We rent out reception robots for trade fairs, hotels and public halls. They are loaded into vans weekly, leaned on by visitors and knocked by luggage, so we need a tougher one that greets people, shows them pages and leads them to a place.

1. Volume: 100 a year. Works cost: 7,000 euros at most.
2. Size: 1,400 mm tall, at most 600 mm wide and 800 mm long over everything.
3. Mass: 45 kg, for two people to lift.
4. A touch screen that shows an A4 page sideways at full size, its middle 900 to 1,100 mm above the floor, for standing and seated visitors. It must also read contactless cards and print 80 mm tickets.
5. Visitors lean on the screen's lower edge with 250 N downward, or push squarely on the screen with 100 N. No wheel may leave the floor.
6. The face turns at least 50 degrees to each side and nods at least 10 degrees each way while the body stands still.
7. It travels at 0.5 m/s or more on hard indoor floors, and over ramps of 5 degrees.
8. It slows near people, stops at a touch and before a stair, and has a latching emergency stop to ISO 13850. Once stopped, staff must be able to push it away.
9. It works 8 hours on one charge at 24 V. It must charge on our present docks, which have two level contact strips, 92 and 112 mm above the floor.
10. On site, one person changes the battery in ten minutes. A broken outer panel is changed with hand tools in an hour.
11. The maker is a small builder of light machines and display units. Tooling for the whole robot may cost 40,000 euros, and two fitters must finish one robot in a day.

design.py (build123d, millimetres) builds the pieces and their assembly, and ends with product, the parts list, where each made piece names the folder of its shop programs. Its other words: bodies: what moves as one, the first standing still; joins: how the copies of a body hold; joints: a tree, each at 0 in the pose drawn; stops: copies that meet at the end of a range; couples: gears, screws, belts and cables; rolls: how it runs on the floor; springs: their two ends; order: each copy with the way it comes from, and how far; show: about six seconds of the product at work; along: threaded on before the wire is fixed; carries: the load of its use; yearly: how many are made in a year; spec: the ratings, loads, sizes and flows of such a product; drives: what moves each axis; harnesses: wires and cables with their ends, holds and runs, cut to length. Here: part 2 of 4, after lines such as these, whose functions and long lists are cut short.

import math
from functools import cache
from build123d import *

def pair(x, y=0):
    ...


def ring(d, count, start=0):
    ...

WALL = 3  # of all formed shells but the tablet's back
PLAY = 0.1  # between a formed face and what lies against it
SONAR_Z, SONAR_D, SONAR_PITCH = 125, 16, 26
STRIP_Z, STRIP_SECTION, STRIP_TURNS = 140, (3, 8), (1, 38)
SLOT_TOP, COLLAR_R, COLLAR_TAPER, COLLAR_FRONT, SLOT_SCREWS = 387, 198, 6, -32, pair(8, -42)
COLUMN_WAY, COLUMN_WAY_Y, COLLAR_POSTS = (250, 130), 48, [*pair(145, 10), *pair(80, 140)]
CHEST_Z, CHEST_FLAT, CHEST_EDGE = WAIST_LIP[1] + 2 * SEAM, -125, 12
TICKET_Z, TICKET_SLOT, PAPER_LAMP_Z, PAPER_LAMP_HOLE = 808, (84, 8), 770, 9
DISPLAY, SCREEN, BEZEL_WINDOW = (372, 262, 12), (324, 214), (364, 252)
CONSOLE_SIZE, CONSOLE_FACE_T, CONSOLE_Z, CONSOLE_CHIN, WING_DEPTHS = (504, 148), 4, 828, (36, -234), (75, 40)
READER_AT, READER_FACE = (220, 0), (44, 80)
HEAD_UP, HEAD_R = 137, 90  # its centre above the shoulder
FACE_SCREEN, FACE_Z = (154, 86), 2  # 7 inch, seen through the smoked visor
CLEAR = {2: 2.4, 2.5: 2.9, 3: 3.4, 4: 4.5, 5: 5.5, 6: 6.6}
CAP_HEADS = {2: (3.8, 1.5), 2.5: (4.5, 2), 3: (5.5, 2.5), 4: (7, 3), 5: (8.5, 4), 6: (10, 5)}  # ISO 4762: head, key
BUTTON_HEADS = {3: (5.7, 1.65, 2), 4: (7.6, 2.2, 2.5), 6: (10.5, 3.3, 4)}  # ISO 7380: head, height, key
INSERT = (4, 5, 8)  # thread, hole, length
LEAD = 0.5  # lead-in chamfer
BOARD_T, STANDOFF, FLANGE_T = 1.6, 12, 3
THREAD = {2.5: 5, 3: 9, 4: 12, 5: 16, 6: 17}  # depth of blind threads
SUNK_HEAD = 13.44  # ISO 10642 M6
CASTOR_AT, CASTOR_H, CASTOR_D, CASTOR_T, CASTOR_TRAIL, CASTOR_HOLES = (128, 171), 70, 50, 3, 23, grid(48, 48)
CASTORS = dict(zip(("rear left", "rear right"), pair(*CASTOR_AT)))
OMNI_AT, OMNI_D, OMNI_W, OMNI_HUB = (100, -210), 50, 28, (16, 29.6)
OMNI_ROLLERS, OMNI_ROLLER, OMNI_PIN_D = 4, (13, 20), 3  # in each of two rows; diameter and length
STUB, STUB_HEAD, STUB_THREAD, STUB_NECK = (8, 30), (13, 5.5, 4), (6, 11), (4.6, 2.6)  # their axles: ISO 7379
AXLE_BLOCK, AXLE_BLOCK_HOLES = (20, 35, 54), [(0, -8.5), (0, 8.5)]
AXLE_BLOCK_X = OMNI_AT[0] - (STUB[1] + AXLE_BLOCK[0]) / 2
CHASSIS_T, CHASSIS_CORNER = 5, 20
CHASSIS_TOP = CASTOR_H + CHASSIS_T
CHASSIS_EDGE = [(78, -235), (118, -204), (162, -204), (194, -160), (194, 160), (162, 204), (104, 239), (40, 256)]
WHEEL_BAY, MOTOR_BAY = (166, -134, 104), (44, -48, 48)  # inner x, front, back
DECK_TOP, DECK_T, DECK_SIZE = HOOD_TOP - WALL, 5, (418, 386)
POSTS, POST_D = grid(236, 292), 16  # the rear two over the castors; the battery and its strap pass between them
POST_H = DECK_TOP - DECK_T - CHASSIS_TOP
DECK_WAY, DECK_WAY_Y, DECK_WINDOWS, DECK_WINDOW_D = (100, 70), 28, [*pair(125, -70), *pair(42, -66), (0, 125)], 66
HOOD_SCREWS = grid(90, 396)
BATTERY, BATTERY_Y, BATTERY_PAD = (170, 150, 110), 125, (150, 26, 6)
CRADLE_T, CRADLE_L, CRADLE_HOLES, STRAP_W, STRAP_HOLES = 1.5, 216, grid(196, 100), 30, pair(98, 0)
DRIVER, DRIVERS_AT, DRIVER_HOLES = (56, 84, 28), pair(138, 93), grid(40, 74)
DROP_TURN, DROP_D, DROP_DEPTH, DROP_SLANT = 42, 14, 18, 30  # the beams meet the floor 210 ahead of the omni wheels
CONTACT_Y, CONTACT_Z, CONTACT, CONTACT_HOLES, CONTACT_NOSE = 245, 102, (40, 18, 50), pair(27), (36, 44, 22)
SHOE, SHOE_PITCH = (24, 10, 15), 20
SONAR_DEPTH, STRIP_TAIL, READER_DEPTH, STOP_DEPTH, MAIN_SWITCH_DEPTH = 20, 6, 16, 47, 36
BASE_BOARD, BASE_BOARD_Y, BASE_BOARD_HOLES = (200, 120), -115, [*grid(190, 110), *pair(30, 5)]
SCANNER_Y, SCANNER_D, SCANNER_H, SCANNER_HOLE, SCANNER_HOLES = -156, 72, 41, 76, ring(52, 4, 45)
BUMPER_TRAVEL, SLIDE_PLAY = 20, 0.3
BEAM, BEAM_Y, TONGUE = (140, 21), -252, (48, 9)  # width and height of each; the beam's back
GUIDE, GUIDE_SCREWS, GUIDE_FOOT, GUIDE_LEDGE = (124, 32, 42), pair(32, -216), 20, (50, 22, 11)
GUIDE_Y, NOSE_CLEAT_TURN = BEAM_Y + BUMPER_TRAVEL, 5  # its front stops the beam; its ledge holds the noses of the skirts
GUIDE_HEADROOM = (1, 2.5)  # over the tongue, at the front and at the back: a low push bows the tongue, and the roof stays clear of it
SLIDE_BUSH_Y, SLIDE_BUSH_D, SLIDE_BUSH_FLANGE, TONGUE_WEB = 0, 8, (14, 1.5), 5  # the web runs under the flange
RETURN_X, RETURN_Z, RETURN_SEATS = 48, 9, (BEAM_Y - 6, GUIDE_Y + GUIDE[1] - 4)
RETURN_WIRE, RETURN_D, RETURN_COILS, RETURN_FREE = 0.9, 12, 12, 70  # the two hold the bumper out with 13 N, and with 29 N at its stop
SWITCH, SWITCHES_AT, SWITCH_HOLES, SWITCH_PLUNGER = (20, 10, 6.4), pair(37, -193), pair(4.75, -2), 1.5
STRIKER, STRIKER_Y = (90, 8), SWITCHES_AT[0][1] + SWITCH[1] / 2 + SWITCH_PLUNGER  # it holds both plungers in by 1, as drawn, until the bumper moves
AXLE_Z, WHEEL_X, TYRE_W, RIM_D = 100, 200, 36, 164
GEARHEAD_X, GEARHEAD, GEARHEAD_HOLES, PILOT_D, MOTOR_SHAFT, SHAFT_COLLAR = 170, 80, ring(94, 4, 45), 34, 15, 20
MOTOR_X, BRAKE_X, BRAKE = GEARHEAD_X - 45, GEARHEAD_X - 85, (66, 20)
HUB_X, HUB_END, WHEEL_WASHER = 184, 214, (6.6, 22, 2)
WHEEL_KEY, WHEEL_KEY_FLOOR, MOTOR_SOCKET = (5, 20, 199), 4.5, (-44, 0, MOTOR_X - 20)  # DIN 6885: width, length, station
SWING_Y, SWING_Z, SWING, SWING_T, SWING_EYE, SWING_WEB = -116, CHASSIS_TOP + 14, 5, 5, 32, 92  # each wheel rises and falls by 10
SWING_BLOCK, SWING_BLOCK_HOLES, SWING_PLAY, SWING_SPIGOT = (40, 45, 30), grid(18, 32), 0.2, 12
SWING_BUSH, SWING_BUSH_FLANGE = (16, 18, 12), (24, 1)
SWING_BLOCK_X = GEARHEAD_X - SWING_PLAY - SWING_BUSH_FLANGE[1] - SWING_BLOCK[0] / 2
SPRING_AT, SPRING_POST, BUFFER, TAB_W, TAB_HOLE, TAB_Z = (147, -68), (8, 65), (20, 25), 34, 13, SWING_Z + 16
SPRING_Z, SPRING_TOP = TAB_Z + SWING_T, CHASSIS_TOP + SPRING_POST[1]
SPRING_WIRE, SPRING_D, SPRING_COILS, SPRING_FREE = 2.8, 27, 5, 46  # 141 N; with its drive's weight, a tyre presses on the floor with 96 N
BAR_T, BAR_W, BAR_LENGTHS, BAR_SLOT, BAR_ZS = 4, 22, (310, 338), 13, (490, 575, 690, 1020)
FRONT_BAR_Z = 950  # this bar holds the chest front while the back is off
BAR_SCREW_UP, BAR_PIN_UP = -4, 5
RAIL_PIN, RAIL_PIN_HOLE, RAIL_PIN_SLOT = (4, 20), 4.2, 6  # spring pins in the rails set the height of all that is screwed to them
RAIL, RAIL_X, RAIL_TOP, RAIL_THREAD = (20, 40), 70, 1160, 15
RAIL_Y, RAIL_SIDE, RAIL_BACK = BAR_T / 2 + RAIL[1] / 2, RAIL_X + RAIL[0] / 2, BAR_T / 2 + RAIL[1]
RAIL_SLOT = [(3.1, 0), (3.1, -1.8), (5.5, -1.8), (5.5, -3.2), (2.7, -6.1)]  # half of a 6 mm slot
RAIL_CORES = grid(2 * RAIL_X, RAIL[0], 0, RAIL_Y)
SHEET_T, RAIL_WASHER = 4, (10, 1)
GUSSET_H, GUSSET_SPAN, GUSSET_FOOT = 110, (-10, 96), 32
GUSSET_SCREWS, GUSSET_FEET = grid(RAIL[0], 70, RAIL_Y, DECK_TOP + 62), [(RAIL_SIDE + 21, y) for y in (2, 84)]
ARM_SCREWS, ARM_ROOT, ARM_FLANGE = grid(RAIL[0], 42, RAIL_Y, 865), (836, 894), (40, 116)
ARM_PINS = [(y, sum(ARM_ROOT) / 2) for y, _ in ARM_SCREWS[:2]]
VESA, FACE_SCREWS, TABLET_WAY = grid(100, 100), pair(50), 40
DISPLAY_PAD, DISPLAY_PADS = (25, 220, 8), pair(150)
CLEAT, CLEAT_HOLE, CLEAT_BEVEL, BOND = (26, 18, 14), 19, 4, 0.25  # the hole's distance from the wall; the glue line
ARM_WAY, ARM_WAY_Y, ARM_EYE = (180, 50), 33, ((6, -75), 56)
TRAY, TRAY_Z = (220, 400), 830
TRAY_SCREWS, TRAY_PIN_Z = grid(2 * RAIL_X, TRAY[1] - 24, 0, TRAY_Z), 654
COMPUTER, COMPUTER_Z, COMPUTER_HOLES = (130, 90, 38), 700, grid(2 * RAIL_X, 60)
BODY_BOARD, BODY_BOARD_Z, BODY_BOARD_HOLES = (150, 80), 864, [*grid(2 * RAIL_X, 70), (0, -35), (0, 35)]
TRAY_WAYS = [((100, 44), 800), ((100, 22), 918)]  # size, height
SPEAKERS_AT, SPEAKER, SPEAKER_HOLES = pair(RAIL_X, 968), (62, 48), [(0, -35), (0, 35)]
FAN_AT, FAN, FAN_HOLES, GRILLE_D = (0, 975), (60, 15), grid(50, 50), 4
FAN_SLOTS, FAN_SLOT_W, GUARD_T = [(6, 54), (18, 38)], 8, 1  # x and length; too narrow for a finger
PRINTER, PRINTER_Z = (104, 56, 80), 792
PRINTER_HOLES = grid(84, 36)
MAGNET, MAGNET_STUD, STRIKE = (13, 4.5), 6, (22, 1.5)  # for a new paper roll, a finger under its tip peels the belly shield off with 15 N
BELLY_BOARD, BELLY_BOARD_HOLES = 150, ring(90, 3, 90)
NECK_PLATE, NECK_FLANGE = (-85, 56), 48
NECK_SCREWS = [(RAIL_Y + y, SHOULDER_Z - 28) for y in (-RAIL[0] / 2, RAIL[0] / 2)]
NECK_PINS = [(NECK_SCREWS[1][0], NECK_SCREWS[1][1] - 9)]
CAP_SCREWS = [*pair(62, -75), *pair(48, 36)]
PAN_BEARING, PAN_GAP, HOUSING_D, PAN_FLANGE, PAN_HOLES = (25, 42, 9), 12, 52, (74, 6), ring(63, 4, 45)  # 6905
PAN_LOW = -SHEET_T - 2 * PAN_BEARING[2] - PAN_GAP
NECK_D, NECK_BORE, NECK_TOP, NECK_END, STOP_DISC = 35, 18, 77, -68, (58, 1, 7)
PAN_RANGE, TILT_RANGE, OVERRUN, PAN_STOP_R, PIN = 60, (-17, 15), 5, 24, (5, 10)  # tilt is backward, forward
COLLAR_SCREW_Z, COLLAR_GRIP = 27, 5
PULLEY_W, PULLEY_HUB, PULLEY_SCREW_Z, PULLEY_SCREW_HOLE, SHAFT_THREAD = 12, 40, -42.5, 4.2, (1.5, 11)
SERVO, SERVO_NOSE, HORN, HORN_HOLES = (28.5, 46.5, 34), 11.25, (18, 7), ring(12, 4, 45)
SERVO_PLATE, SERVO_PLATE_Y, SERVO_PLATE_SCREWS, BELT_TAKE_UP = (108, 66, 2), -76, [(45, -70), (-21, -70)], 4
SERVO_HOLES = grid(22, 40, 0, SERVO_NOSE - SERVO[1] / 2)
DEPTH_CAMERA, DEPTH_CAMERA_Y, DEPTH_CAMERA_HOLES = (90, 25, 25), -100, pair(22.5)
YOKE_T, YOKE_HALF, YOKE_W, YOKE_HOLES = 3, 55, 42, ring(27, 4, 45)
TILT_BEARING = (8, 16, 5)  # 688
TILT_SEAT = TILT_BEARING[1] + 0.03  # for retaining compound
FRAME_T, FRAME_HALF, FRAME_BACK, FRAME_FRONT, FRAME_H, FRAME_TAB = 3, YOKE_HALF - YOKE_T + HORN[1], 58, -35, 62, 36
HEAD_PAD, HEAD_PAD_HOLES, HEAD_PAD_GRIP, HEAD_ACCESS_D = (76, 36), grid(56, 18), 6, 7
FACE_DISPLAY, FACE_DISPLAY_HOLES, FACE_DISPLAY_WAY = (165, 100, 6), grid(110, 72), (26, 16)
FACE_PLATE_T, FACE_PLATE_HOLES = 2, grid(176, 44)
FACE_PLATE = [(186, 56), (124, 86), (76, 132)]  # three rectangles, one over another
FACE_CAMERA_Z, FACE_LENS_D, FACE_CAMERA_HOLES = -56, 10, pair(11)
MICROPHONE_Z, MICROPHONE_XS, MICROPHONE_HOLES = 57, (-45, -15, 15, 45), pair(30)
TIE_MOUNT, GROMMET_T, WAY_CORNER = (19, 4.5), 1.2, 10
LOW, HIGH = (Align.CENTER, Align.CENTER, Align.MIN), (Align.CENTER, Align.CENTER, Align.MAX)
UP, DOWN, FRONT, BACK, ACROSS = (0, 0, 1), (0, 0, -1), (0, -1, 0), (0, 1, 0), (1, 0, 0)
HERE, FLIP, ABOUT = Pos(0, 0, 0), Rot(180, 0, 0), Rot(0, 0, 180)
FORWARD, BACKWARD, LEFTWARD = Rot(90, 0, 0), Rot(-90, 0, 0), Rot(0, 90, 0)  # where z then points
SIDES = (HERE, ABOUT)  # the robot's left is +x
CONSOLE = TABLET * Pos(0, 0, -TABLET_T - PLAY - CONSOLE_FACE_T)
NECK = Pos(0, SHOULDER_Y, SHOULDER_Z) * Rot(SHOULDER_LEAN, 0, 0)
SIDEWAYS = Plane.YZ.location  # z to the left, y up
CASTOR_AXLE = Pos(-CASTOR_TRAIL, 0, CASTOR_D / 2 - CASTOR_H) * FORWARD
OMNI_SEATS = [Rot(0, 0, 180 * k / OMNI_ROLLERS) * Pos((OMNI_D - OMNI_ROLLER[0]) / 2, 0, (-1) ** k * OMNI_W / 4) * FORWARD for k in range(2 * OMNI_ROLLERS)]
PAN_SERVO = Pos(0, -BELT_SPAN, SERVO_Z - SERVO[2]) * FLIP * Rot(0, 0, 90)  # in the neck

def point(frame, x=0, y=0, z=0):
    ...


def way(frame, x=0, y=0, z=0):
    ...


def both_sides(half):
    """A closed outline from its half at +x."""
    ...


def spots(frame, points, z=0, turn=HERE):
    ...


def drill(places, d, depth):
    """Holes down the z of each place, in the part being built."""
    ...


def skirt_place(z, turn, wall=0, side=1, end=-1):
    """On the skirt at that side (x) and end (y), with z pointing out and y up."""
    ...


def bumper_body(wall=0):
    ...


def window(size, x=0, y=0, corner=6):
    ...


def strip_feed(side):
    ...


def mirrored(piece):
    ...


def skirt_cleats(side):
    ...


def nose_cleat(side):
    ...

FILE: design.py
# ---- Bumper slide, on the chassis's top
def make_bumper_slide():
    """A beam that is bonded into the bumper, with a long tongue and a striker for the switches."""
    with BuildPart() as slide:
        with Locations((0, BEAM_Y)):
            Box(BEAM[0], 40, BEAM[1], align=(Align.CENTER, Align.MAX, Align.MIN))
        add(Pos(0, 0, -CHASSIS_TOP) * bumper_body(WALL + 0.15), mode=Mode.INTERSECT)
        with BuildSketch() as tongue:
            with Locations((0, BEAM_Y - 5)):
                Rectangle(TONGUE[0], SLIDE_BUSH_Y - BEAM_Y + 15, align=(Align.CENTER, Align.MIN))
            with Locations((0, STRIKER_Y)):
                Rectangle(*STRIKER, align=(Align.CENTER, Align.MIN))
            fillet(tongue.vertices(), 3)
        extrude(amount=TONGUE[1])
        for d, z in ((SLIDE_BUSH_D + 2 * SLIDE_PLAY, 0), (SLIDE_BUSH_FLANGE[0] + 2, TONGUE_WEB)):
            with BuildSketch(Plane((0, SLIDE_BUSH_Y - BUMPER_TRAVEL / 2 - SLIDE_PLAY, z))):
                SlotCenterToCenter(BUMPER_TRAVEL, d, rotation=90)
            extrude(amount=TONGUE[1], mode=Mode.SUBTRACT)
        drill(spots(BACKWARD, pair(RETURN_X, -RETURN_Z), BEAM_Y), RETURN_D + 1, BEAM_Y - RETURN_SEATS[0])
    return slide.part


def make_bumper_guide():
    """It bridges the tongue and the two springs."""
    width, length, height = GUIDE
    with BuildPart() as guide:
        with BuildSketch(Plane.XZ.offset(-GUIDE_Y)):
            for size in ((width, GUIDE_FOOT), (GUIDE_LEDGE[0], height)):
                Rectangle(*size, align=(Align.CENTER, Align.MIN))
        extrude(amount=-length)
        with Locations((0, GUIDE_Y, height)):
            Box(*GUIDE_LEDGE, align=(Align.CENTER, Align.MAX, Align.MAX))
        with BuildSketch(Plane.YZ), Locations((GUIDE_Y, 0)):
            front, back = (TONGUE[1] + room for room in GUIDE_HEADROOM)
            Polygon((0, 0), (length, 0), (length, back), (0, front), align=None)
        extrude(amount=TONGUE[0] / 2 + SLIDE_PLAY, both=True, mode=Mode.SUBTRACT)
        with Locations(*pair(RETURN_X, RETURN_SEATS[1])):
            Box(RETURN_D + 1, length, RETURN_Z + (RETURN_D + 1) / 2, align=(Align.CENTER, Align.MAX, Align.MIN), mode=Mode.SUBTRACT)
        drill(spots(HERE, GUIDE_SCREWS, GUIDE_FOOT), CLEAR[4], GUIDE_FOOT)
        drill([Pos(0, 0, -CHASSIS_TOP) * nose_cleat(side) for side in (1, -1)], INSERT[1], GUIDE_LEDGE[2])
    return guide.part


# ---- Sheet metal
# A bent piece follows the middle line of its section, in x and z.
BEND_R = {1.5: 1.5, 3: 4, 4: 4, 5: 5}
SWING_LINE = [(GEARHEAD_X + SWING_T / 2, SWING_Z), (GEARHEAD_X + SWING_T / 2, TAB_Z + SWING_T / 2), (SPRING_AT[0] - TAB_W / 2, TAB_Z + SWING_T / 2)]
CRADLE_LINE = both_sides([((BATTERY[1] + CRADLE_T) / 2 + 0.5, z) for z in (18, CRADLE_T / 2)])
STRAP_X, STRAP_Z = (BATTERY[0] + CRADLE_T) / 2 + 0.5, BATTERY[2] + 0.7 * BATTERY_PAD[2] + CRADLE_T / 2
STRAP_LINE = both_sides([(CRADLE_L / 2, CRADLE_T / 2), (STRAP_X, CRADLE_T / 2), (STRAP_X, STRAP_Z)])
ON_RAIL = RAIL_SIDE + SHEET_T / 2
GUSSET_LINE = [(ON_RAIL, DECK_TOP + GUSSET_H), (ON_RAIL, DECK_TOP + SHEET_T / 2), (RAIL_SIDE + GUSSET_FOOT, DECK_TOP + SHEET_T / 2)]
ARM_LINE = [(ON_RAIL, -400), (ON_RAIL, -SHEET_T / 2), (RAIL_SIDE - ARM_FLANGE[0], -SHEET_T / 2)]
NECK_LINE = both_sides([(ON_RAIL, -NECK_FLANGE), (ON_RAIL, -SHEET_T / 2)])
YOKE_LINE = both_sides([(YOKE_HALF - YOKE_T / 2, z) for z in (YOKE_W / 2, NECK_TOP - HEAD_UP + YOKE_T / 2)])
FRAME_LINE = both_sides([(FRAME_HALF + FRAME_TAB, FRAME_FRONT + FRAME_T / 2), *((FRAME_HALF + FRAME_T / 2, z + FRAME_T / 2) for z in (FRAME_FRONT, FRAME_BACK))])


def bent(line, thickness, width):
    with BuildPart() as sheet:
        with BuildSketch(Plane.XZ):
            with BuildLine():
                FilletPolyline(*line, radius=BEND_R[thickness] + thickness / 2)
            trace(line_width=thickness)
        extrude(amount=width / 2, both=True)
    return sheet.part


def holes(points, d):
    """In the sketch being drawn. A hole of a thread's own size is tapped."""
    with Locations(*points):
        Circle(d / 2, mode=Mode.SUBTRACT)


def pin_slots(z):
    """In the sketch being drawn, over both rails."""
    with Locations(*pair(RAIL_X, z)):
        SlotOverall(RAIL_PIN_SLOT, RAIL_PIN_HOLE, mode=Mode.SUBTRACT)


def shifted(points, centres):
    return [(x + u, y + v) for x, y in centres for u, v in points]


def make_chassis():
    with BuildPart() as chassis:
        with BuildSketch() as outline:
            Polygon(*both_sides(CHASSIS_EDGE), align=None)
            fillet(outline.vertices(), CHASSIS_CORNER)
            for x, front, back in (WHEEL_BAY, MOTOR_BAY):
                with Locations(*pair(x + 100, (front + back) / 2)):
                    RectangleRounded(200, back - front, 4, mode=Mode.SUBTRACT)
            holes(POSTS + shifted(AXLE_BLOCK_HOLES, pair(AXLE_BLOCK_X, OMNI_AT[1])), CLEAR[6])
            holes(shifted(CASTOR_HOLES, CASTORS.values()), 6)
            holes(shifted(SWING_BLOCK_HOLES, pair(SWING_BLOCK_X, SWING_Y)), CLEAR[5])
            holes([tuple(place.position)[:2] for side in (1, -1) for place in skirt_cleats(side)] + pair(*SPRING_AT), CLEAR[4])
            holes(shifted(CRADLE_HOLES + STRAP_HOLES, [(0, BATTERY_Y)]) + shifted(DRIVER_HOLES, DRIVERS_AT), 4)
            holes([*shifted(CONTACT_HOLES, [(0, CONTACT_Y)]), *GUIDE_SCREWS, (0, SLIDE_BUSH_Y)], 4)
            holes(shifted(BASE_BOARD_HOLES, [(0, BASE_BOARD_Y)]), 3)
            holes(shifted(SWITCH_HOLES, SWITCHES_AT), 2)
        extrude(amount=CHASSIS_T)
        with Locations(*spots(HERE, POSTS, 0, FLIP)):
            CounterSinkHole(CLEAR[6] / 2, SUNK_HEAD / 2, counter_sink_angle=90)
    return chassis.part


def make_deck():
    with BuildPart() as deck:
        with BuildSketch():
            SlotOverall(*DECK_SIZE, rotation=90)
            add(window(DECK_WAY, 0, DECK_WAY_Y, WAY_CORNER), mode=Mode.SUBTRACT)
            holes(POSTS, CLEAR[6])
            holes(RAIL_CORES, CLEAR[5])
            holes(both_sides(GUSSET_FEET), 5)
            holes([*HOOD_SCREWS, *COLLAR_POSTS, *SLOT_SCREWS], 4)
            holes(shifted(SCANNER_HOLES, [(0, SCANNER_Y)]), CLEAR[3])
            holes([(0, SCANNER_Y)], 26)
            holes(DECK_WINDOWS, DECK_WINDOW_D)
        extrude(amount=DECK_T)
        with Locations(*spots(HERE, POSTS, DECK_T)):
            CounterSinkHole(CLEAR[6] / 2, SUNK_HEAD / 2, counter_sink_angle=90)
    return deck.part


def swing_web():
    """Round the gearhead, and forward to the pivot."""
    half, relief = SWING_WEB / 2, TAB_Z - BEND_R[SWING_T] - 3
    with BuildPart() as web:
        with BuildSketch(Plane.YZ.offset(GEARHEAD_X)) as outline:
            Polygon((half, AXLE_Z - half), (half, AXLE_Z + half), (-half, AXLE_Z + half), (-half, relief), (SWING_Y, relief),
                    (SWING_Y - 10, SWING_Z - 12), (SWING_Y + 20, AXLE_Z - half), align=None)
            fillet(outline.vertices().filter_by(lambda v: abs(v.Y - AXLE_Z) > half - 1), 10)
            with Locations((SWING_Y, SWING_Z)):
                Circle(SWING_EYE / 2)
            holes([(SWING_Y, SWING_Z)], SWING_SPIGOT)
            holes([(0, AXLE_Z)], PILOT_D + 0.4)
            holes(shifted(GEARHEAD_HOLES, [(0, AXLE_Z)]), CLEAR[6])
        extrude(amount=SWING_T)
    return web.part


def swing_tab():
    """The spring presses on it, and it meets a buffer at each end of the swing."""
    with BuildPart() as tab:
        with Locations((0, SPRING_AT[1])):
            add(bent(SWING_LINE, SWING_T, TAB_W))
        fillet(tab.edges().filter_by(Axis.Z).group_by(Axis.X)[0], 8)
        drill([Pos(*SPRING_AT, SPRING_Z)], TAB_HOLE, SWING_T)
    return tab.part


@cache
def make_left_swing_arm():
    with BuildPart() as arm:
        add(swing_web())
        add(swing_tab())
    return arm.part


def make_right_swing_arm():
    return mirrored(make_left_swing_arm())


def make_swing_block():
    length = SWING_BLOCK[0]
    with BuildPart() as block:
        Box(*SWING_BLOCK, align=LOW)
        drill([Pos(length / 2, 0, SWING_Z - CHASSIS_TOP) * LEFTWARD], SWING_BUSH[1], length)
        chamfer(block.edges().filter_by(GeomType.CIRCLE), LEAD)
        drill(spots(FLIP, SWING_BLOCK_HOLES), 5, THREAD[5])
    return block.part


def make_axle_block():
    """It hangs under the chassis, and takes the axle of an omni wheel."""
    with BuildPart() as block:
        Box(*AXLE_BLOCK, align=HIGH)
        drill(spots(HERE, AXLE_BLOCK_HOLES), 6, THREAD[6])
        drill([Pos(AXLE_BLOCK[0] / 2, 0, OMNI_D / 2 - CASTOR_H) * LEFTWARD], STUB_THREAD[0], AXLE_BLOCK[0])
    return block.part


def make_battery_cradle():
    with BuildPart() as cradle:
        add(bent(CRADLE_LINE, CRADLE_T, CRADLE_L))
        drill(spots(Rot(0, 0, 90), CRADLE_HOLES + STRAP_HOLES, CRADLE_T), CLEAR[4], CRADLE_T)
        with BuildSketch():
            with Locations(*spots(Rot(0, 0, -90) * Pos(0, -BATTERY_Y), shifted(CASTOR_HOLES, CASTORS.values()))):
                SlotOverall(3 * CLEAR[6], CLEAR[6])  # room for the tips of the castors' screws
        extrude(amount=CRADLE_T, mode=Mode.SUBTRACT)
    return cradle.part


def make_battery_strap():
    with BuildPart() as strap:
        add(bent(STRAP_LINE, CRADLE_T, STRAP_W))
        drill(spots(HERE, STRAP_HOLES, CRADLE_T), CLEAR[4], CRADLE_T)
    return strap.part


@cache
def make_left_gusset():
    front, back = GUSSET_SPAN
    with BuildPart() as gusset:
        add(bent(GUSSET_LINE, SHEET_T, 300))
        with BuildSketch(Plane.YZ) as outline:
            top = DECK_TOP + GUSSET_H
            Polygon((front, 0), (back, 0), (back, DECK_TOP + 20), (RAIL_BACK + 4, top), (front, top), align=None)
            fillet(outline.vertices(), 6)
        extrude(amount=200, mode=Mode.INTERSECT)
        drill(spots(SIDEWAYS, GUSSET_SCREWS, RAIL_SIDE + SHEET_T), CLEAR[5], SHEET_T)
        drill(spots(HERE, GUSSET_FEET, DECK_TOP + SHEET_T), CLEAR[5], SHEET_T)
    return gusset.part


def make_right_gusset():
    return mirrored(make_left_gusset())


@cache
def make_left_tablet_arm():
    """In the console's frame: it reaches from the rail through the chest to the tablet."""
    low, high = ARM_ROOT
    half = ARM_FLANGE[1] / 2
    root = [point(CONSOLE.inverse(), 0, y, z) for y, z in ((CHEST_FLAT - 15, low), (RAIL_BACK, low), (RAIL_BACK, high), (CHEST_FLAT - 15, high))]
    with BuildPart() as arm:
        add(bent(ARM_LINE, SHEET_T, 600))
        with BuildSketch(Plane.YZ) as outline:
            Polygon((-half, 20), (-half, -25), *((p.Y, p.Z) for p in root), (half, -25), (half, 20), align=None)
            fillet(outline.vertices(), 6)
            holes([ARM_EYE[0]], ARM_EYE[1])
        extrude(amount=200, mode=Mode.INTERSECT)
        for points, d in ((ARM_SCREWS, CLEAR[5]), (ARM_PINS, RAIL_PIN_HOLE)):
            drill(spots(CONSOLE.inverse() * SIDEWAYS, points, RAIL_SIDE + SHEET_T), d, SHEET_T)
        drill(spots(HERE, VESA + FACE_SCREWS), 4, SHEET_T)  # VESA 100
    return arm.part


def make_right_tablet_arm():
    return mirrored(make_left_tablet_arm())


def cross_bar(length):
    with BuildPart() as bar:
        with BuildSketch():
            RectangleRounded(length, BAR_W, 6)
            holes(pair(RAIL_X, BAR_SCREW_UP), CLEAR[5])
            pin_slots(BAR_PIN_UP)
            with Locations(*pair(length / 2 - BAR_SLOT)):
                SlotOverall(BAR_SLOT, CLEAR[4], mode=Mode.SUBTRACT)
        extrude(amount=BAR_T)
    return bar.part


def make_waist_bar():
    return cross_bar(BAR_LENGTHS[0])


def make_chest_bar():
    return cross_bar(BAR_LENGTHS[1])


def fan_slots():
    with BuildSketch() as slots:
        for x, length in both_sides(FAN_SLOTS):
            with Locations((x, 0)):
                SlotOverall(length, FAN_SLOT_W, rotation=90)
    return slots.sketch


def make_tray():
    with BuildPart() as tray:
        with BuildSketch():
            add(window(TRAY, 0, TRAY_Z, 12))
            for size, z in TRAY_WAYS:
                add(window(size, 0, z, WAY_CORNER), mode=Mode.SUBTRACT)
            holes(TRAY_SCREWS, CLEAR[5])
            pin_slots(TRAY_PIN_Z)
            add(Pos(FAN_AT) * fan_slots(), mode=Mode.SUBTRACT)
            holes(shifted(COMPUTER_HOLES, [(0, COMPUTER_Z)]) + shifted(BODY_BOARD_HOLES, [(0, BODY_BOARD_Z)]), 3)
            holes(shifted(SPEAKER_HOLES, SPEAKERS_AT) + shifted(FAN_HOLES, [FAN_AT]), 3)
        extrude(amount=SHEET_T)
    return tray.part


def servo_screws():
    """Those of the pan servo, in the neck's x and y."""
    return [tuple(place.position)[:2] for place in spots(PAN_SERVO, SERVO_HOLES)]


def make_neck_plate():
    front, back = NECK_PLATE
    swing = PAN_RANGE + OVERRUN - 1
    with BuildPart() as plate:
        add(bent(NECK_LINE, SHEET_T, 300))
        with BuildSketch(Plane.YZ) as outline:
            Polygon((front, 20), (front, -28), (0, -NECK_FLANGE), (back, -NECK_FLANGE), (back, 20), align=None)
            fillet(outline.vertices(), 5)
        extrude(amount=100, both=True, mode=Mode.INTERSECT)
        for points, d in ((NECK_SCREWS, CLEAR[5]), (NECK_PINS, RAIL_PIN_HOLE)):
            drill(spots(NECK.inverse() * SIDEWAYS, points, 100), d, 200)
        for points, d in (([(0, 0)], PAN_BEARING[1] - 7), (PAN_HOLES + SERVO_PLATE_SCREWS, 4), (CAP_SCREWS, CLEAR[4])):
            drill(spots(HERE, points), d, SHEET_T)
        with BuildSketch():
            with BuildLine(mode=Mode.PRIVATE):
                path = CenterArc((0, 0), PAN_STOP_R, -90 - swing, 2 * swing)
            SlotArc(path, PIN[0] + 1)  # the stop pin runs in it
            with Locations(*servo_screws()):
                SlotCenterToCenter(BELT_TAKE_UP, CAP_HEADS[2.5][0] + 1.5, rotation=90)  # room for the screws' heads
        extrude(amount=SHEET_T, both=True, mode=Mode.SUBTRACT)
    return plate.part


def make_servo_plate():
    """It carries pan servo and depth camera, slides to tighten the belt, and comes off from below."""
    with BuildPart() as plate:
        with BuildSketch():
            add(window(SERVO_PLATE[:2], 0, SERVO_PLATE_Y))
            holes(servo_screws(), CLEAR[2.5])
            holes(shifted(DEPTH_CAMERA_HOLES, [(0, DEPTH_CAMERA_Y)]), CLEAR[3])
            with Locations(*SERVO_PLATE_SCREWS):
                SlotCenterToCenter(BELT_TAKE_UP, CLEAR[4], rotation=90, mode=Mode.SUBTRACT)
        extrude(amount=SERVO_PLATE[2])
    return plate.part


def make_yoke():
    with BuildPart() as yoke:
        add(bent(YOKE_LINE, YOKE_T, YOKE_W))
        fillet(yoke.edges().filter_by(Axis.X).group_by(Axis.Z)[-1], 12)
        for points, d in (([(0, 0)], NECK_BORE), (YOKE_HOLES, CLEAR[3])):
            drill(spots(HERE, points, NECK_TOP - HEAD_UP + YOKE_T), d, YOKE_T)
        for points, d in (([(0, 0)], HORN[0] + 1), (SERVO_HOLES, CLEAR[2.5])):
            drill(spots(SIDEWAYS, points, YOKE_HALF), d, YOKE_T)
        drill([ABOUT * SIDEWAYS * Pos(0, 0, YOKE_HALF)], TILT_SEAT, YOKE_T)
    return yoke.part


def make_head_frame():
    """z points to the back of the head."""
    cheek, outside = FORWARD * SIDEWAYS, FRAME_HALF + FRAME_T
    with BuildPart() as frame:
        add(bent(FRAME_LINE, FRAME_T, FRAME_H))
        drill(spots(cheek, HORN_HOLES, outside), CLEAR[2.5], FRAME_T)
        drill([cheek * Pos(0, 0, -FRAME_HALF)], CLEAR[4], FRAME_T)
        drill(spots(HERE, HEAD_PAD_HOLES, FRAME_BACK + FRAME_T) + spots(HERE, FACE_PLATE_HOLES, FRAME_FRONT + FRAME_T), 3, FRAME_T)
    return frame.part


def make_face_plate():
    """It carries the face display, the camera and the microphones."""
    with BuildPart() as plate:
        with BuildSketch() as outline:
            for size in FACE_PLATE:
                Rectangle(*size)
            with Locations((0, FACE_CAMERA_Z), (0, MICROPHONE_Z)):
                Rectangle(14, 8, mode=Mode.SUBTRACT)
            with Locations((0, FACE_Z)):
                Rectangle(*FACE_DISPLAY_WAY, mode=Mode.SUBTRACT)
            fillet(outline.vertices(), 3)
            holes(FACE_PLATE_HOLES + shifted(FACE_DISPLAY_HOLES, [(0, FACE_Z)]), CLEAR[3])
            holes(shifted(FACE_CAMERA_HOLES, [(0, FACE_CAMERA_Z)]) + shifted(MICROPHONE_HOLES, [(0, MICROPHONE_Z)]), CLEAR[2])
        extrude(amount=FACE_PLATE_T)
    return plate.part


def rail_pin_holes():
    """The mouths of the holes in a rail's front, back and flank; each is as deep as the rail is wide."""
    foot = Pos(0, 0, -DECK_TOP)
    front = spots(foot * FORWARD, [(0, z + BAR_PIN_UP) for z in (*BAR_ZS, FRONT_BAR_Z)], RAIL[1] / 2)
    back = spots(foot * ABOUT * FORWARD, [(0, TRAY_PIN_Z)], RAIL[1] / 2)
    return front + back + spots(foot * Pos(0, -RAIL_Y) * SIDEWAYS, ARM_PINS + NECK_PINS, RAIL[0] / 2)


def make_rail():
    """20 x 40 profile with 6 mm slots."""
    width, depth = RAIL
    with BuildPart() as rail:
        with BuildSketch():
            RectangleRounded(width, depth, 1.5)
            mouths = [Pos(0, depth / 2), *(Pos(width / 2, y) * Rot(0, 0, -90) for y in (-width / 2, width / 2))]
            with Locations(*[side * mouth for side in SIDES for mouth in mouths]):
                Polygon(*reversed(both_sides(RAIL_SLOT)), align=None, mode=Mode.SUBTRACT)
            RectangleRounded(15, 5.4, 2, mode=Mode.SUBTRACT)
            cores = [(0, -width / 2), (0, width / 2)]
            holes(cores, 4.2)
        extrude(amount=RAIL_TOP - DECK_TOP)
        drill(spots(FLIP, cores), 5, RAIL_THREAD)
        drill(rail_pin_holes(), RAIL_PIN[0], width)
    return rail.part

def pad(size):
    with BuildPart() as foam:
        extrude(window(size[:2], corner=2), size[2])
    return foam.part


def make_battery_pad():
    return pad(BATTERY_PAD)


def make_display_pad():
    return pad(DISPLAY_PAD)


# ---- Turned pieces
# Steps are diameter, from, to.
SWING_HEAD_X = 2 * SWING_BLOCK_X - GEARHEAD_X
SWING_PIN_STEPS = [(SWING_BUSH[0] + 6, SWING_HEAD_X - 4, SWING_HEAD_X), (SWING_BUSH[0] - 0.06, SWING_HEAD_X, GEARHEAD_X),
                   (SWING_SPIGOT - 0.04, GEARHEAD_X, GEARHEAD_X + SWING_T - 0.5)]
SLIDE_BUSH_TOP = TONGUE_WEB + SLIDE_PLAY + SLIDE_BUSH_FLANGE[1]
SLIDE_BUSH_STEPS = [(SLIDE_BUSH_D, 0, TONGUE_WEB + SLIDE_PLAY), (SLIDE_BUSH_FLANGE[0], TONGUE_WEB + SLIDE_PLAY, SLIDE_BUSH_TOP)]
SLIDE_BUSH_BORES = [(CLEAR[4], 0, SLIDE_BUSH_TOP)]
PAN_HOUSING_STEPS = [(HOUSING_D, PAN_LOW - 3, -SHEET_T - PAN_FLANGE[1]), (PAN_FLANGE[0], -SHEET_T - PAN_FLANGE[1], -SHEET_T)]
PAN_HOUSING_BORES = [(PAN_BEARING[1] - 4, PAN_LOW - 3, PAN_LOW), (PAN_BEARING[1], PAN_LOW, -SHEET_T)]
PAN_SHAFT_STEPS = [(PAN_BEARING[0], NECK_END, -SHEET_T), (PAN_BEARING[0] + 4, -SHEET_T, STOP_DISC[1]), STOP_DISC, (NECK_D, STOP_DISC[2], NECK_TOP)]
PAN_SHAFT_BORES = [(NECK_BORE, NECK_END, NECK_TOP)]
PIVOT_STEPS = [(TILT_BEARING[0], YOKE_HALF - TILT_BEARING[2], YOKE_HALF), (TILT_BEARING[0] + 2.4, YOKE_HALF, FRAME_HALF)]
PAN_INNER_SPACER = (PAN_BEARING[0] + 4, PAN_BEARING[0] + 0.2, PAN_GAP)  # outside, bore, length
PAN_OUTER_SPACER = (PAN_BEARING[1] - 0.2, 37, PAN_GAP)


def turned(steps, bores=()):
    """A stepped piece about z, with a lead-in at each end."""
    with BuildPart() as piece:
        for group, mode in ((steps, Mode.ADD), (bores, Mode.SUBTRACT)):
            for d, low, high in group:
                with Locations((0, 0, low)):
                    Cylinder(d / 2, high - low, align=LOW, mode=mode)
        rims = piece.edges().filter_by(GeomType.CIRCLE).group_by(Axis.Z)
        chamfer(rims[0] + rims[-1], LEAD)
    return piece.part


def sleeve(outside, bore, length):
    return turned([(outside, 0, length)], [(bore, 0, length)])


def key_shape(key, floor, height):
    """A round-ended key or its seat, on the +y side of a shaft."""
    width, length, station = key
    with BuildPart() as part:
        with BuildSketch(Plane.ZX.offset(floor)):
            with Locations((station, 0)):
                SlotOverall(length, width)
        extrude(amount=height)
    return part.part


def make_swing_pin():
    with BuildPart() as pin:
        add(turned(SWING_PIN_STEPS))
        drill([Pos(0, 0, SWING_PIN_STEPS[-1][2])], 6, THREAD[6])
    return pin.part


def make_spring_seat():
    return make_washer(CLEAR[4], SPRING_D + 3, SHEET_T)


def make_magnet_strike():
    with BuildPart() as strike:
        Cylinder(STRIKE[0] / 2, STRIKE[1], align=LOW)
    return strike.part


def make_wheel_spring():
    """The room that its coils take."""
    return make_washer(SPRING_D - 2 * SPRING_WIRE, SPRING_D, SPRING_TOP - SPRING_Z)


def make_bumper_spring():
    return make_washer(RETURN_D - 2 * RETURN_WIRE, RETURN_D, RETURN_SEATS[1] - RETURN_SEATS[0])


def tapped_post(d, length, thread):
    with BuildPart() as post:
        Cylinder(d / 2, length, align=LOW)
        drill([Pos(0, 0, length), FLIP], thread, THREAD[thread])
    return post.part


def make_deck_post():
    return tapped_post(POST_D, POST_H, 6)


def make_spring_post():
    return tapped_post(*SPRING_POST, 4)


def make_pan_housing():
    with BuildPart() as housing:
        add(turned(PAN_HOUSING_STEPS, PAN_HOUSING_BORES))
        drill(spots(HERE, PAN_HOLES, -SHEET_T), CLEAR[4], PAN_FLANGE[1])
    return housing.part


def make_pan_shaft():
    with BuildPart() as shaft:
        add(turned(PAN_SHAFT_STEPS, PAN_SHAFT_BORES))
        drill(spots(HERE, YOKE_HOLES, NECK_TOP), 3, THREAD[3])
        drill([Pos(0, -PAN_STOP_R, STOP_DISC[2])], PIN[0], STOP_DISC[2])
        drill([Pos(0, NECK_D / 2, COLLAR_SCREW_Z) * BACKWARD], 3, NECK_D / 2)
        drill([Pos(0, NECK_D / 2, PULLEY_SCREW_Z) * BACKWARD], PULLEY_SCREW_HOLE, NECK_D / 2)
    return shaft.part


def make_pan_inner_spacer():
    return sleeve(*PAN_INNER_SPACER)


def make_pan_outer_spacer():
    return sleeve(*PAN_OUTER_SPACER)


def make_tilt_pivot():
    with BuildPart() as pivot:
        add(turned(PIVOT_STEPS))
        drill([Pos(0, 0, FRAME_HALF)], 4, FRAME_HALF)
    return pivot.part


# ---- Circuit boards, bare
def board(outline, mounts):
    with BuildPart() as laminate:
        with BuildSketch():
            add(outline)
            holes(mounts, 3.2)
        extrude(amount=BOARD_T)
    return laminate.part


def make_base_board():
    return board(window(BASE_BOARD, corner=3), BASE_BOARD_HOLES)


def make_body_board():
    return board(window(BODY_BOARD, corner=3), BODY_BOARD_HOLES)


def make_belly_board():
    with BuildSketch() as outline:
        Circle(BELLY_BOARD / 2)
    return board(outline.sketch, BELLY_BOARD_HOLES)


# ---- Standard parts
def hex_socket(key, top, depth):
    with BuildPart() as socket:
        with BuildSketch(Plane.XY.offset(top)):
            RegularPolygon(key / 2, 6, major_radius=False)
        extrude(amount=-depth)
    return socket.part


def make_cap_screw(d, length):
    head, key = CAP_HEADS[d]
    with BuildPart() as screw:
        Cylinder(head / 2, d, align=LOW)
        Cylinder(d / 2, length, align=HIGH)
        add(hex_socket(key, d, d / 2), mode=Mode.SUBTRACT)
    return screw.part


def make_button_screw(d, length):
    head, height, key = BUTTON_HEADS[d]
    with BuildPart() as screw:
        Cylinder(head / 2, height, align=LOW)
        fillet(screw.edges().sort_by(Axis.Z)[-1], 0.75 * height)
        Cylinder(d / 2, length, align=HIGH)
        add(hex_socket(key, height, 0.6 * height), mode=Mode.SUBTRACT)
    return screw.part


def make_rail_screw():
    with BuildPart() as screw:
        add(make_cap_screw(5, 10))
        Cylinder(RAIL_WASHER[0] / 2, RAIL_WASHER[1], align=HIGH)
    return screw.part


def make_sunk_screw():
    with BuildPart() as screw:
        Cone(3, SUNK_HEAD / 2, SUNK_HEAD / 2 - 3, align=HIGH)
        Cylinder(3, 16, align=HIGH)
        add(hex_socket(4, 0, 2.5), mode=Mode.SUBTRACT)
    return screw.part


def make_shoulder_screw():
    (d, length), (head, height, key), (thread, reach), (neck, relief) = STUB, STUB_HEAD, STUB_THREAD, STUB_NECK
    with BuildPart() as screw:
        add(turned([(thread, -reach, -relief), (neck, -relief, 0), (d, 0, length), (head, length, length + height)]))
        add(hex_socket(key, length + height, 0.6 * height), mode=Mode.SUBTRACT)
    return screw.part


def make_set_screw():
    with BuildPart() as screw:
        Cylinder(2, 10, align=HIGH)
        add(hex_socket(2, 0, 2), mode=Mode.SUBTRACT)
    return screw.part


def make_washer(bore, outside, thickness):
    with BuildPart() as washer:
        Cylinder(outside / 2, thickness, align=LOW)
        Hole(bore / 2)
    return washer.part


def make_nut(d, flats, height):
    with BuildPart() as nut:
        add(hex_socket(flats, height, height))
        Hole(d / 2)
    return nut.part


def make_standoff(thread, flats, length, stud):
    with BuildPart() as standoff:
        add(hex_socket(flats, length, length))
        Cylinder(thread / 2, stud, align=HIGH)
        drill([Pos(0, 0, length)], thread, THREAD[thread])
    return standoff.part


def make_thumb_screw():
    return turned([(4, -10, 0), (8, 0, 6), (16, 6, 9.5)])


def make_swing_bush():
    bore, outside, length = SWING_BUSH
    flange, thickness = SWING_BUSH_FLANGE
    with BuildPart() as bush:
        Cylinder(flange / 2, thickness, align=LOW)
        Cylinder(outside / 2 + 0.02, length - thickness, align=HIGH)
        Hole(bore / 2)
    return bush.part


def make_rail_pin():
    d, length = RAIL_PIN
    with BuildPart() as pin:
        add(turned([(d + 0.04, -length, 0)]))
        Hole(d / 2 - 0.8)
    return pin.part


def make_insert():
    with BuildPart() as insert:
        Cylinder(INSERT[1] / 2, INSERT[2], align=HIGH)
        Hole(INSERT[0] / 2)
    return insert.part


def make_pot_magnet():
    with BuildPart() as magnet:
        Cylinder(MAGNET[0] / 2, MAGNET[1], align=LOW)
        Cylinder(INSERT[0] / 2, MAGNET_STUD, align=HIGH)
    return magnet.part


def make_slot_nut():
    """z = 0 is the rail's face."""
    with BuildPart() as nut:
        with BuildSketch(Plane.XZ):
            Polygon(*both_sides([(3.4, -5.1), (5, -3.3), (5, -1.8), (2.9, -1.8), (2.9, -0.5)]), align=None)
        extrude(amount=5, both=True)
        Hole(2.5)
    return nut.part


def make_stop_pin():
    return turned([(PIN[0], 0, PIN[1])])


def make_shaft_nut():
    with BuildPart() as nut:
        add(sleeve(38, PAN_BEARING[0], 7))
        with PolarLocations(19, 4):
            Box(4, 5, 20, mode=Mode.SUBTRACT)
    return nut.part


def make_inner_ring(bore, outside, width):
    return make_washer(bore, bore + 0.32 * (outside - bore), width)


def make_outer_ring(bore, outside, width):
    return make_washer(bore + 0.32 * (outside - bore) + 0.2, outside, width)


# ---- Bought units
# Each port of a unit: its plug, the middle of its mouth, the way out, and the way along its pins.
PORTS = {
    "Battery": {"socket": ("lead", (-20, -BATTERY[1] / 2, 90), FRONT, ACROSS)},
    "Charge block": {pole: ("spade 4.8", (-CONTACT[0] / 2, -3, z), (-1, 0, 0), BACK) for pole, z in (("minus", 15), ("plus", 27))},
    "Gear motor": {"socket": ("Micro-Fit 2x5", MOTOR_SOCKET, (-1, 0, 0), BACK), "brake": ("lead", (-BRAKE[0] / 2, 0, BRAKE_X - BRAKE[1] / 2), (-1, 0, 0), UP)},
    "Motor driver": {"socket": ("Mini-Fit 2x3", (0, -16, DRIVER[2]), UP, ACROSS), "motor": ("Micro-Fit 2x5", (0, 18, DRIVER[2]), UP, ACROSS)},
    "Drop sensor": {"socket": ("JST PH 4", (0, 0, -DROP_DEPTH), DOWN, ACROSS)},
    "Ultrasonic sensor": {"socket": ("JST PH 4", (0, 0, -SONAR_DEPTH), DOWN, ACROSS)},
    "Bumper switch": {"socket": ("lead", (0, 2, SWITCH[2]), UP, ACROSS)},
    "Light strip": {"socket": ("solder", (*tuple(point(strip_feed(1), z=-STRIP_TAIL))[:2], 0), way(strip_feed(1), z=-1), UP)},
    "Laser scanner": {"socket": ("USB-C", (0, 0, 0), DOWN, ACROSS)},
    "Computer": {"socket": ("JST XH 9", (-34, COMPUTER[1] / 2, 24), BACK, ACROSS),
                 **{f"usb {k}": ("USB-A" if k < 5 else "USB-C", (58 - 14 * k, COMPUTER[1] / 2, 24), BACK, UP) for k in range(6)}},
    "Loudspeaker": {"socket": ("JST XH 2", (0, -SPEAKER[0] / 2, 36), FRONT, ACROSS)},
    "Fan": {"socket": ("lead", (18, -FAN[0] / 2, FAN[1] - 3), FRONT, ACROSS)},
    "Ticket printer": {"socket": ("JST XH 4", (0, 0, 0), DOWN, ACROSS)},
    "Card reader": {"socket": ("JST PH 4", (0, 0, -READER_DEPTH), DOWN, ACROSS)},
    "Touch display": {"socket": ("USB-C", (0, 0, -DISPLAY[2]), DOWN, ACROSS)},
    "Depth camera": {"socket": ("USB-C", (-32, 0, DEPTH_CAMERA[2]), UP, ACROSS)},
    "Face display": {"socket": ("JST GH 4", (0, 0, 0), DOWN, ACROSS)},
    "Face camera": {"socket": ("JST GH 4", (0, 3, -5.3), BACK, ACROSS)},
    "Microphone array": {"socket": ("JST GH 4", (0, 0, 0), DOWN, ACROSS)},
    "Servo": {"socket": ("JST EH 4", (0, SERVO_NOSE - SERVO[1], -SERVO[2] / 2), FRONT, ACROSS)},
    "Stop button": {"socket": ("screw", (0, 0, -STOP_DEPTH), DOWN, ACROSS)},
    **dict.fromkeys(("Main switch", "Release button"), {"socket": ("screw", (0, 0, -MAIN_SWITCH_DEPTH), DOWN, ACROSS)}),
}
PLUGS = {"Mini-Fit 2x3": (14, 9.8, 9), "Micro-Fit 2x5": (16.1, 7.1, 6), "USB-A": (12.5, 5.1, 12), "USB-C": (8.4, 2.6, 6.5),
         "JST XH 2": (7.5, 5.9, 5), "JST XH 4": (12.5, 5.9, 5), "JST XH 9": (25, 5.9, 5), "JST PH 4": (10, 4.7, 4.5), "JST EH 4": (12.2, 4, 4.5),
         "JST GH 4": (6.4, 4.4, 3)}


def socketed(unit, piece):
    with BuildPart() as wired:
        add(unit)
        for plug, at, out, row in PORTS[piece].values():
            if plug in PLUGS:
                with Locations(Plane(at, row, out)):
                    Box(*PLUGS[plug], align=HIGH, mode=Mode.SUBTRACT)
    return wired.part


def grommet(size, corner, sheet):
    """It lines an opening in a sheet that lies on z = 0."""
    with BuildPart() as lining:
        opening = window(size, corner=corner)
        lips, bore = (window([side + 2 * grow for side in size], corner=corner + grow) for grow in (GROMMET_T, -GROMMET_T))
        extrude(opening, sheet)
        for z in (-GROMMET_T, sheet):
            extrude(Plane.XY.offset(z) * lips, GROMMET_T)
        extrude(bore, 20, both=True, mode=Mode.SUBTRACT)
    return lining.part


def make_deck_grommet():
    return grommet(DECK_WAY, WAY_CORNER, DECK_T)


def make_large_tray_grommet():
    return grommet(TRAY_WAYS[0][0], WAY_CORNER, SHEET_T)


def make_small_tray_grommet():
    return grommet(TRAY_WAYS[1][0], WAY_CORNER, SHEET_T)


def make_neck_bush():
    return turned([(NECK_BORE + 0.3, -8, 0), (NECK_BORE + 3, 0, 2)], [(NECK_BORE - 3, -8, 2)])


def make_key(key, floor):
    width, length, station = key
    return key_shape((width + 0.02, length, station), floor, width)


def make_tie_mount():
    side, height = TIE_MOUNT
    with BuildPart() as mount:
        extrude(window((side, side), corner=2), 1.5)
        Box(7, 8, height, align=LOW)
        with Locations((0, 0, 1.5)):
            Box(side, 4.5, 1.6, align=LOW, mode=Mode.SUBTRACT)
    return mount.part


def make_gear_motor():
    """The gearhead's own two ball bearings carry the wheel."""
    with BuildPart() as case:
        extrude(Plane.XY.offset(GEARHEAD_X) * window((GEARHEAD, GEARHEAD)), MOTOR_X - GEARHEAD_X)  # gearhead
        extrude(Plane.XY.offset(MOTOR_X) * window((GEARHEAD - 4, GEARHEAD - 4), corner=18), BRAKE_X - MOTOR_X)  # motor
        add(turned([(52, BRAKE_X - BRAKE[1] - 14, BRAKE_X - BRAKE[1]), (BRAKE[0], BRAKE_X - BRAKE[1], BRAKE_X)]))  # encoder and brake
        with Locations(Pos(0, 0, BRAKE_X - BRAKE[1] + 4) * Rot(0, 0, 145) * LEFTWARD):
            add(turned([(5, 0, 52), (9, 52, 64)]))  # the brake's hand release
        add(turned([(PILOT_D, GEARHEAD_X - 2, GEARHEAD_X + 2)]))
        drill([Pos(0, 0, GEARHEAD_X + 2)], SHAFT_COLLAR + 0.1, 32)
        drill(spots(HERE, GEARHEAD_HOLES, GEARHEAD_X), 6, THREAD[6])
        with Locations(MOTOR_SOCKET):
            Box(8, 30, 14, align=(Align.MIN, Align.CENTER, Align.CENTER))
    return socketed(case.part, "Gear motor")


def make_gear_motor_shaft():
    with BuildPart() as shaft:
        add(turned([(SHAFT_COLLAR, GEARHEAD_X - 29.8, HUB_X), (MOTOR_SHAFT, HUB_X, HUB_END - 0.5)]))
        add(key_shape(WHEEL_KEY, WHEEL_KEY_FLOOR, SHAFT_COLLAR), mode=Mode.SUBTRACT)
        drill([Pos(0, 0, HUB_END - 0.5)], 6, THREAD[6])
    return shaft.part


def make_wheel_hub():
    with BuildPart() as hub:
        add(turned([(RIM_D, WHEEL_X - TYRE_W / 2, WHEEL_X + TYRE_W / 2)], [(RIM_D - 10, WHEEL_X - TYRE_W / 2, WHEEL_X + 6), (RIM_D - 10, WHEEL_X + 13, WHEEL_X + TYRE_W / 2)]))
        add(turned([(40, HUB_X, HUB_END)]))
        drill([Pos(0, 0, HUB_END)], MOTOR_SHAFT + 0.04, TYRE_W)
        drill(spots(HERE, ring(100, 6), HUB_END), 34, TYRE_W)
        with Locations((0, WHEEL_KEY_FLOOR, WHEEL_X)):
            Box(WHEEL_KEY[0], 2 * WHEEL_KEY[0] + 0.6, 2 * TYRE_W, mode=Mode.SUBTRACT)
    return hub.part


def make_tyre():
    with BuildPart() as tyre:
        with Locations((0, 0, WHEEL_X)):
            Cylinder(AXLE_Z, TYRE_W)
            fillet(tyre.edges().filter_by(GeomType.CIRCLE), 8)
            Cylinder(RIM_D / 2, TYRE_W, mode=Mode.SUBTRACT)
    return tyre.part


def make_castor_top():
    with BuildPart() as top:
        extrude(window((60, 60), corner=5), -CASTOR_T)
        drill(spots(HERE, CASTOR_HOLES), 6.2, CASTOR_T)
        add(turned([(11, -14, -12.2), (8, -12.2, -5.8), (36, -5.8, -1)]))  # king pin and upper race
    return top.part


def make_castor_fork():
    with BuildPart() as fork:
        with BuildSketch(Plane.XZ) as leg:
            x, _, z = CASTOR_AXLE.position
            Polygon((20, -10), (-20, -10), (x - 9, z - 8), (x + 6, z - 8), (20, -18), align=None)
            fillet(leg.vertices().group_by(Axis.Y)[0], 6)
        extrude(amount=12.5 + CASTOR_T, both=True)
        with Locations((0, 0, -10 - CASTOR_T)):
            Box(100, 25, CASTOR_H, align=HIGH, mode=Mode.SUBTRACT)
        add(turned([(38, -10.5, -6)]))  # lower race
        drill([HERE], 8.2, 13)
        with Locations(CASTOR_AXLE):
            Cylinder(3, 35)
    return fork.part


def make_castor_wheel():
    with BuildPart() as wheel:
        Cylinder(CASTOR_D / 2, 20)
        fillet(wheel.edges().filter_by(GeomType.CIRCLE), 3)
        Cylinder(7.5, 24.6)
        Hole(3.1)
    return wheel.part


def make_omni_hub():
    """It carries a pin for each roller, in two rows of pockets."""
    d, length = OMNI_ROLLER
    with BuildPart() as hub:
        Cylinder(OMNI_D / 2 - 2, OMNI_W)
        Cylinder(OMNI_HUB[0] / 2, OMNI_HUB[1])
        Hole((STUB[0] + PLAY) / 2)
        chamfer(hub.edges().filter_by(GeomType.CIRCLE).sort_by(SortBy.RADIUS)[:2], LEAD)
        with Locations(*OMNI_SEATS):
            Box(d + 2, d + 2, length + 4 * PLAY, mode=Mode.SUBTRACT)
            Cylinder(OMNI_PIN_D / 2, length + 2)
    return hub.part


def make_omni_roller():
    """A barrel whose flank follows the wheel's rim."""
    d, length = OMNI_ROLLER
    end, bore = (d - OMNI_D + math.sqrt(OMNI_D ** 2 - length ** 2)) / 2, (OMNI_PIN_D + PLAY) / 2
    with BuildPart() as roller:
        with BuildSketch(Plane.XZ):
            with BuildLine():
                flank = ThreePointArc((end, -length / 2), (d / 2, 0), (end, length / 2))
                Polyline(flank @ 1, (bore, length / 2), (bore, -length / 2), flank @ 0)
            make_face()
        revolve()
    return roller.part


def cased(size, flange=None, mounts=(), d=0):
    """A unit in a case on z = 0, with holes in its foot flange."""
    with BuildPart() as unit:
        extrude(window(size[:2], corner=3), size[2])
        if flange:
            extrude(window(flange, corner=3), FLANGE_T)
        if mounts:
            drill(spots(HERE, mounts, 0, FLIP), d, FLANGE_T if flange else min(THREAD[3], size[2]))
    return unit.part


def finned(unit, height, count):
    with BuildPart() as sink:
        add(unit)
        with Locations((0, 0, height)), GridLocations(8, 0, count, 1):
            Box(4, 200, 8, mode=Mode.SUBTRACT)
    return sink.part


def make_battery():
    with BuildPart() as pack:
        Box(*BATTERY, align=LOW)
        chamfer(pack.edges(), 2)
        extrude(Plane.XY.offset(BATTERY[2]) * window((90, 76)), -26, mode=Mode.SUBTRACT)
        with Locations((0, 0, BATTERY[2])):
            Box(90, BATTERY_PAD[1], 7, align=HIGH)  # sunk handle
    return pack.part


def make_motor_driver():
    width, length, height = DRIVER
    return socketed(cased((width, length - 20, height), (width, length), DRIVER_HOLES, CLEAR[4]), "Motor driver")


def make_computer():
    return socketed(finned(cased(COMPUTER, (COMPUTER[0] + 22, 72), COMPUTER_HOLES, CLEAR[3]), COMPUTER[2], 15), "Computer")


def make_drop_sensor():
    with BuildPart() as sensor:
        extrude(Plane.XY.offset(-DROP_DEPTH) * window((20, 18), corner=3), 13)
        with Locations((0, 0, -0.5)):
            Cylinder(DROP_D / 2 - 0.1, 6, align=HIGH)
        drill([Pos(0, -1.5) * Rot(DROP_SLANT, 0, 0) * Pos(0, 0, 4)], 6, 8)  # its lens
    return socketed(sensor.part, "Drop sensor")


def make_charge_block():
    with BuildPart() as block:
        add(cased(CONTACT, (CONTACT[0] + 26, CONTACT[1]), CONTACT_HOLES, CLEAR[4]))
        extrude(Plane.XZ * window(CONTACT_NOSE[:2], 0, CONTACT_Z - CHASSIS_TOP, 9), -CONTACT_NOSE[2])
    return block.part


def make_charge_shoe():
    with BuildPart() as shoe:
        Box(*SHOE, align=LOW)
        fillet(shoe.edges().filter_by(Axis.Y).group_by(Axis.Z)[-1], 5)
    return shoe.part


def make_scanner():
    with BuildPart() as scanner:
        add(turned([(SCANNER_D, 0, 18), (SCANNER_D - 6, 18, 20), (SCANNER_D - 2, 20, SCANNER_H)]))
        drill(spots(FLIP, SCANNER_HOLES), 3, THREAD[3])
        drill(spots(FORWARD, pair(12, 30), SCANNER_D / 2), 10, 7)
    return socketed(scanner.part, "Laser scanner")


def make_sonar():
    with BuildPart() as sonar:
        extrude(Plane.XY.offset(-SONAR_DEPTH) * window((SONAR_PITCH + 18, 22), corner=3), 9)
        with Locations(*spots(HERE, pair(SONAR_PITCH / 2), -0.5)):
            Cylinder(SONAR_D / 2 - 0.1, SONAR_DEPTH - 2, align=HIGH)
            Cylinder(SONAR_D / 2 - 2, 1, align=HIGH, mode=Mode.SUBTRACT)
    return socketed(sonar.part, "Ultrasonic sensor")


def make_bumper_switch():
    with BuildPart() as switch:
        Box(*SWITCH, align=LOW)
        with Locations(Pos(0, 0, SWITCH[2] / 2) * BACKWARD):
            Cylinder(1.5, SWITCH[1] / 2 + SWITCH_PLUNGER, align=LOW)
        drill(spots(HERE, SWITCH_HOLES, SWITCH[2]), CLEAR[2], SWITCH[2])
    return switch.part


def make_light_strip():
    thickness, width = STRIP_SECTION
    first, last = STRIP_TURNS
    middle = STRIP_Z + width / 2
    with BuildPart() as strip:
        with BuildSketch():
            with BuildLine():
                inner, outer = [Spline(*[tuple(skirt_place(middle, first + (last - first) * k / 6, -gap).position)[:2] for k in range(7)]) for gap in (BOND, thickness)]
                Line(inner @ 0, outer @ 0)
                Line(inner @ 1, outer @ 1)
            make_face()
        extrude(amount=width / 2, both=True)
        with Locations(Pos(0, 0, -middle) * strip_feed(1) * Pos(0, 0, 1)):
            Cylinder(2.7, STRIP_TAIL + 1, align=HIGH)
    return strip.part


def make_speaker():
    side, depth = SPEAKER
    with BuildPart() as speaker:
        add(cased((side, side, depth), (20, side + 18), SPEAKER_HOLES, CLEAR[3]))
        with Locations((0, 0, depth)):
            Cone(9, side / 2 - 5, 8, align=HIGH, mode=Mode.SUBTRACT)
    return socketed(speaker.part, "Loudspeaker")


def make_fan():
    side, depth = FAN
    with BuildPart() as fan:
        with BuildSketch():
            RectangleRounded(side, side, 4)
            holes([(0, 0)], side - 4)
            holes(FAN_HOLES, CLEAR[3])
            Circle(13)
            with PolarLocations(19, 7):
                Rectangle(20, 4, rotation=15)
        extrude(amount=depth)
    return fan.part


def make_fan_guard():
    with BuildPart() as guard:
        with BuildSketch():
            RectangleRounded(FAN[0], FAN[0], 4)
            add(fan_slots(), mode=Mode.SUBTRACT)
            holes(FAN_HOLES, CLEAR[3])
        extrude(amount=GUARD_T)
    return guard.part


def make_printer():
    with BuildPart() as printer:
        add(cased(PRINTER, None, PRINTER_HOLES, 3))
        extrude(Plane.XY.offset(PRINTER[2]) * window((TICKET_SLOT[0] + 4, 14), 0, TICKET_Z - PRINTER_Z, 3), 12)
        extrude(Plane.XY.offset(PRINTER[2]) * window((TICKET_SLOT[0] - 2, 2), 0, TICKET_Z - PRINTER_Z, 0.5), 12, mode=Mode.SUBTRACT)
        with Locations((0, PAPER_LAMP_Z - PRINTER_Z, PRINTER[2])):
            Cylinder(PAPER_LAMP_HOLE / 2 - 1, 17, align=LOW)  # it lights when the paper runs out
    return socketed(printer.part, "Ticket printer")


def make_card_reader():
    width, length = READER_FACE
    with BuildPart() as reader:
        extrude(window(READER_FACE, corner=3.5), CONSOLE_FACE_T - 0.5)
        extrude(window((width + 8, length + 8)), -2)
        extrude(window((width - 8, length - 8)), -READER_DEPTH)
        extrude(Plane.XY.offset(CONSOLE_FACE_T - 1.5) * window((width - 10, length - 22)), 1, mode=Mode.SUBTRACT)
    return socketed(reader.part, "Card reader")


def make_display():
    with BuildPart() as display:
        extrude(window(DISPLAY[:2]), -DISPLAY[2])
        Box(SCREEN[0] + 2.4, SCREEN[1] + 2.4, 1, align=HIGH, mode=Mode.SUBTRACT)
    return socketed(display.part, "Touch display")


def make_screen(size):
    with BuildPart() as screen:
        Box(*size, 1, align=HIGH)
    return screen.part


def make_face_display():
    with BuildPart() as display:
        add(cased(FACE_DISPLAY))
        drill(spots(FLIP, FACE_DISPLAY_HOLES), 3, FACE_DISPLAY[2] - 1.4)
        with Locations((0, 0, FACE_DISPLAY[2])):
            Box(FACE_SCREEN[0] + 2, FACE_SCREEN[1] + 2, 1, align=HIGH, mode=Mode.SUBTRACT)
    return socketed(display.part, "Face display")


def make_depth_camera():
    with BuildPart() as camera:
        add(cased(DEPTH_CAMERA, None, DEPTH_CAMERA_HOLES, 3))
        drill(spots(BACKWARD, [(x, -DEPTH_CAMERA[2] / 2) for x in (-32, -10, 10, 32)], DEPTH_CAMERA[1] / 2), 10, 1)
    return socketed(camera.part, "Depth camera")


def make_face_camera():
    with BuildPart() as camera:
        add(cased((30, 14, 5), None, FACE_CAMERA_HOLES, 2))
        add(turned([(FACE_LENS_D, 4, 13)], [(FACE_LENS_D - 4, 12, 13)]))
        Box(9, 6, 8.5, align=HIGH)  # side-entry socket
    return socketed(camera.part, "Face camera")


def make_microphone_array():
    with BuildPart() as array:
        add(cased((100, 8, 5), None, MICROPHONE_HOLES, 2))
        with Locations(*[(x, 0, 5) for x in MICROPHONE_XS]):
            Cylinder(3, 4, align=LOW)
    return socketed(array.part, "Microphone array")


def make_stop_button():
    return turned([(21, -STOP_DEPTH, -13), (22, -13, 0), (44, 0, 3), (29.5, 3, 11)])
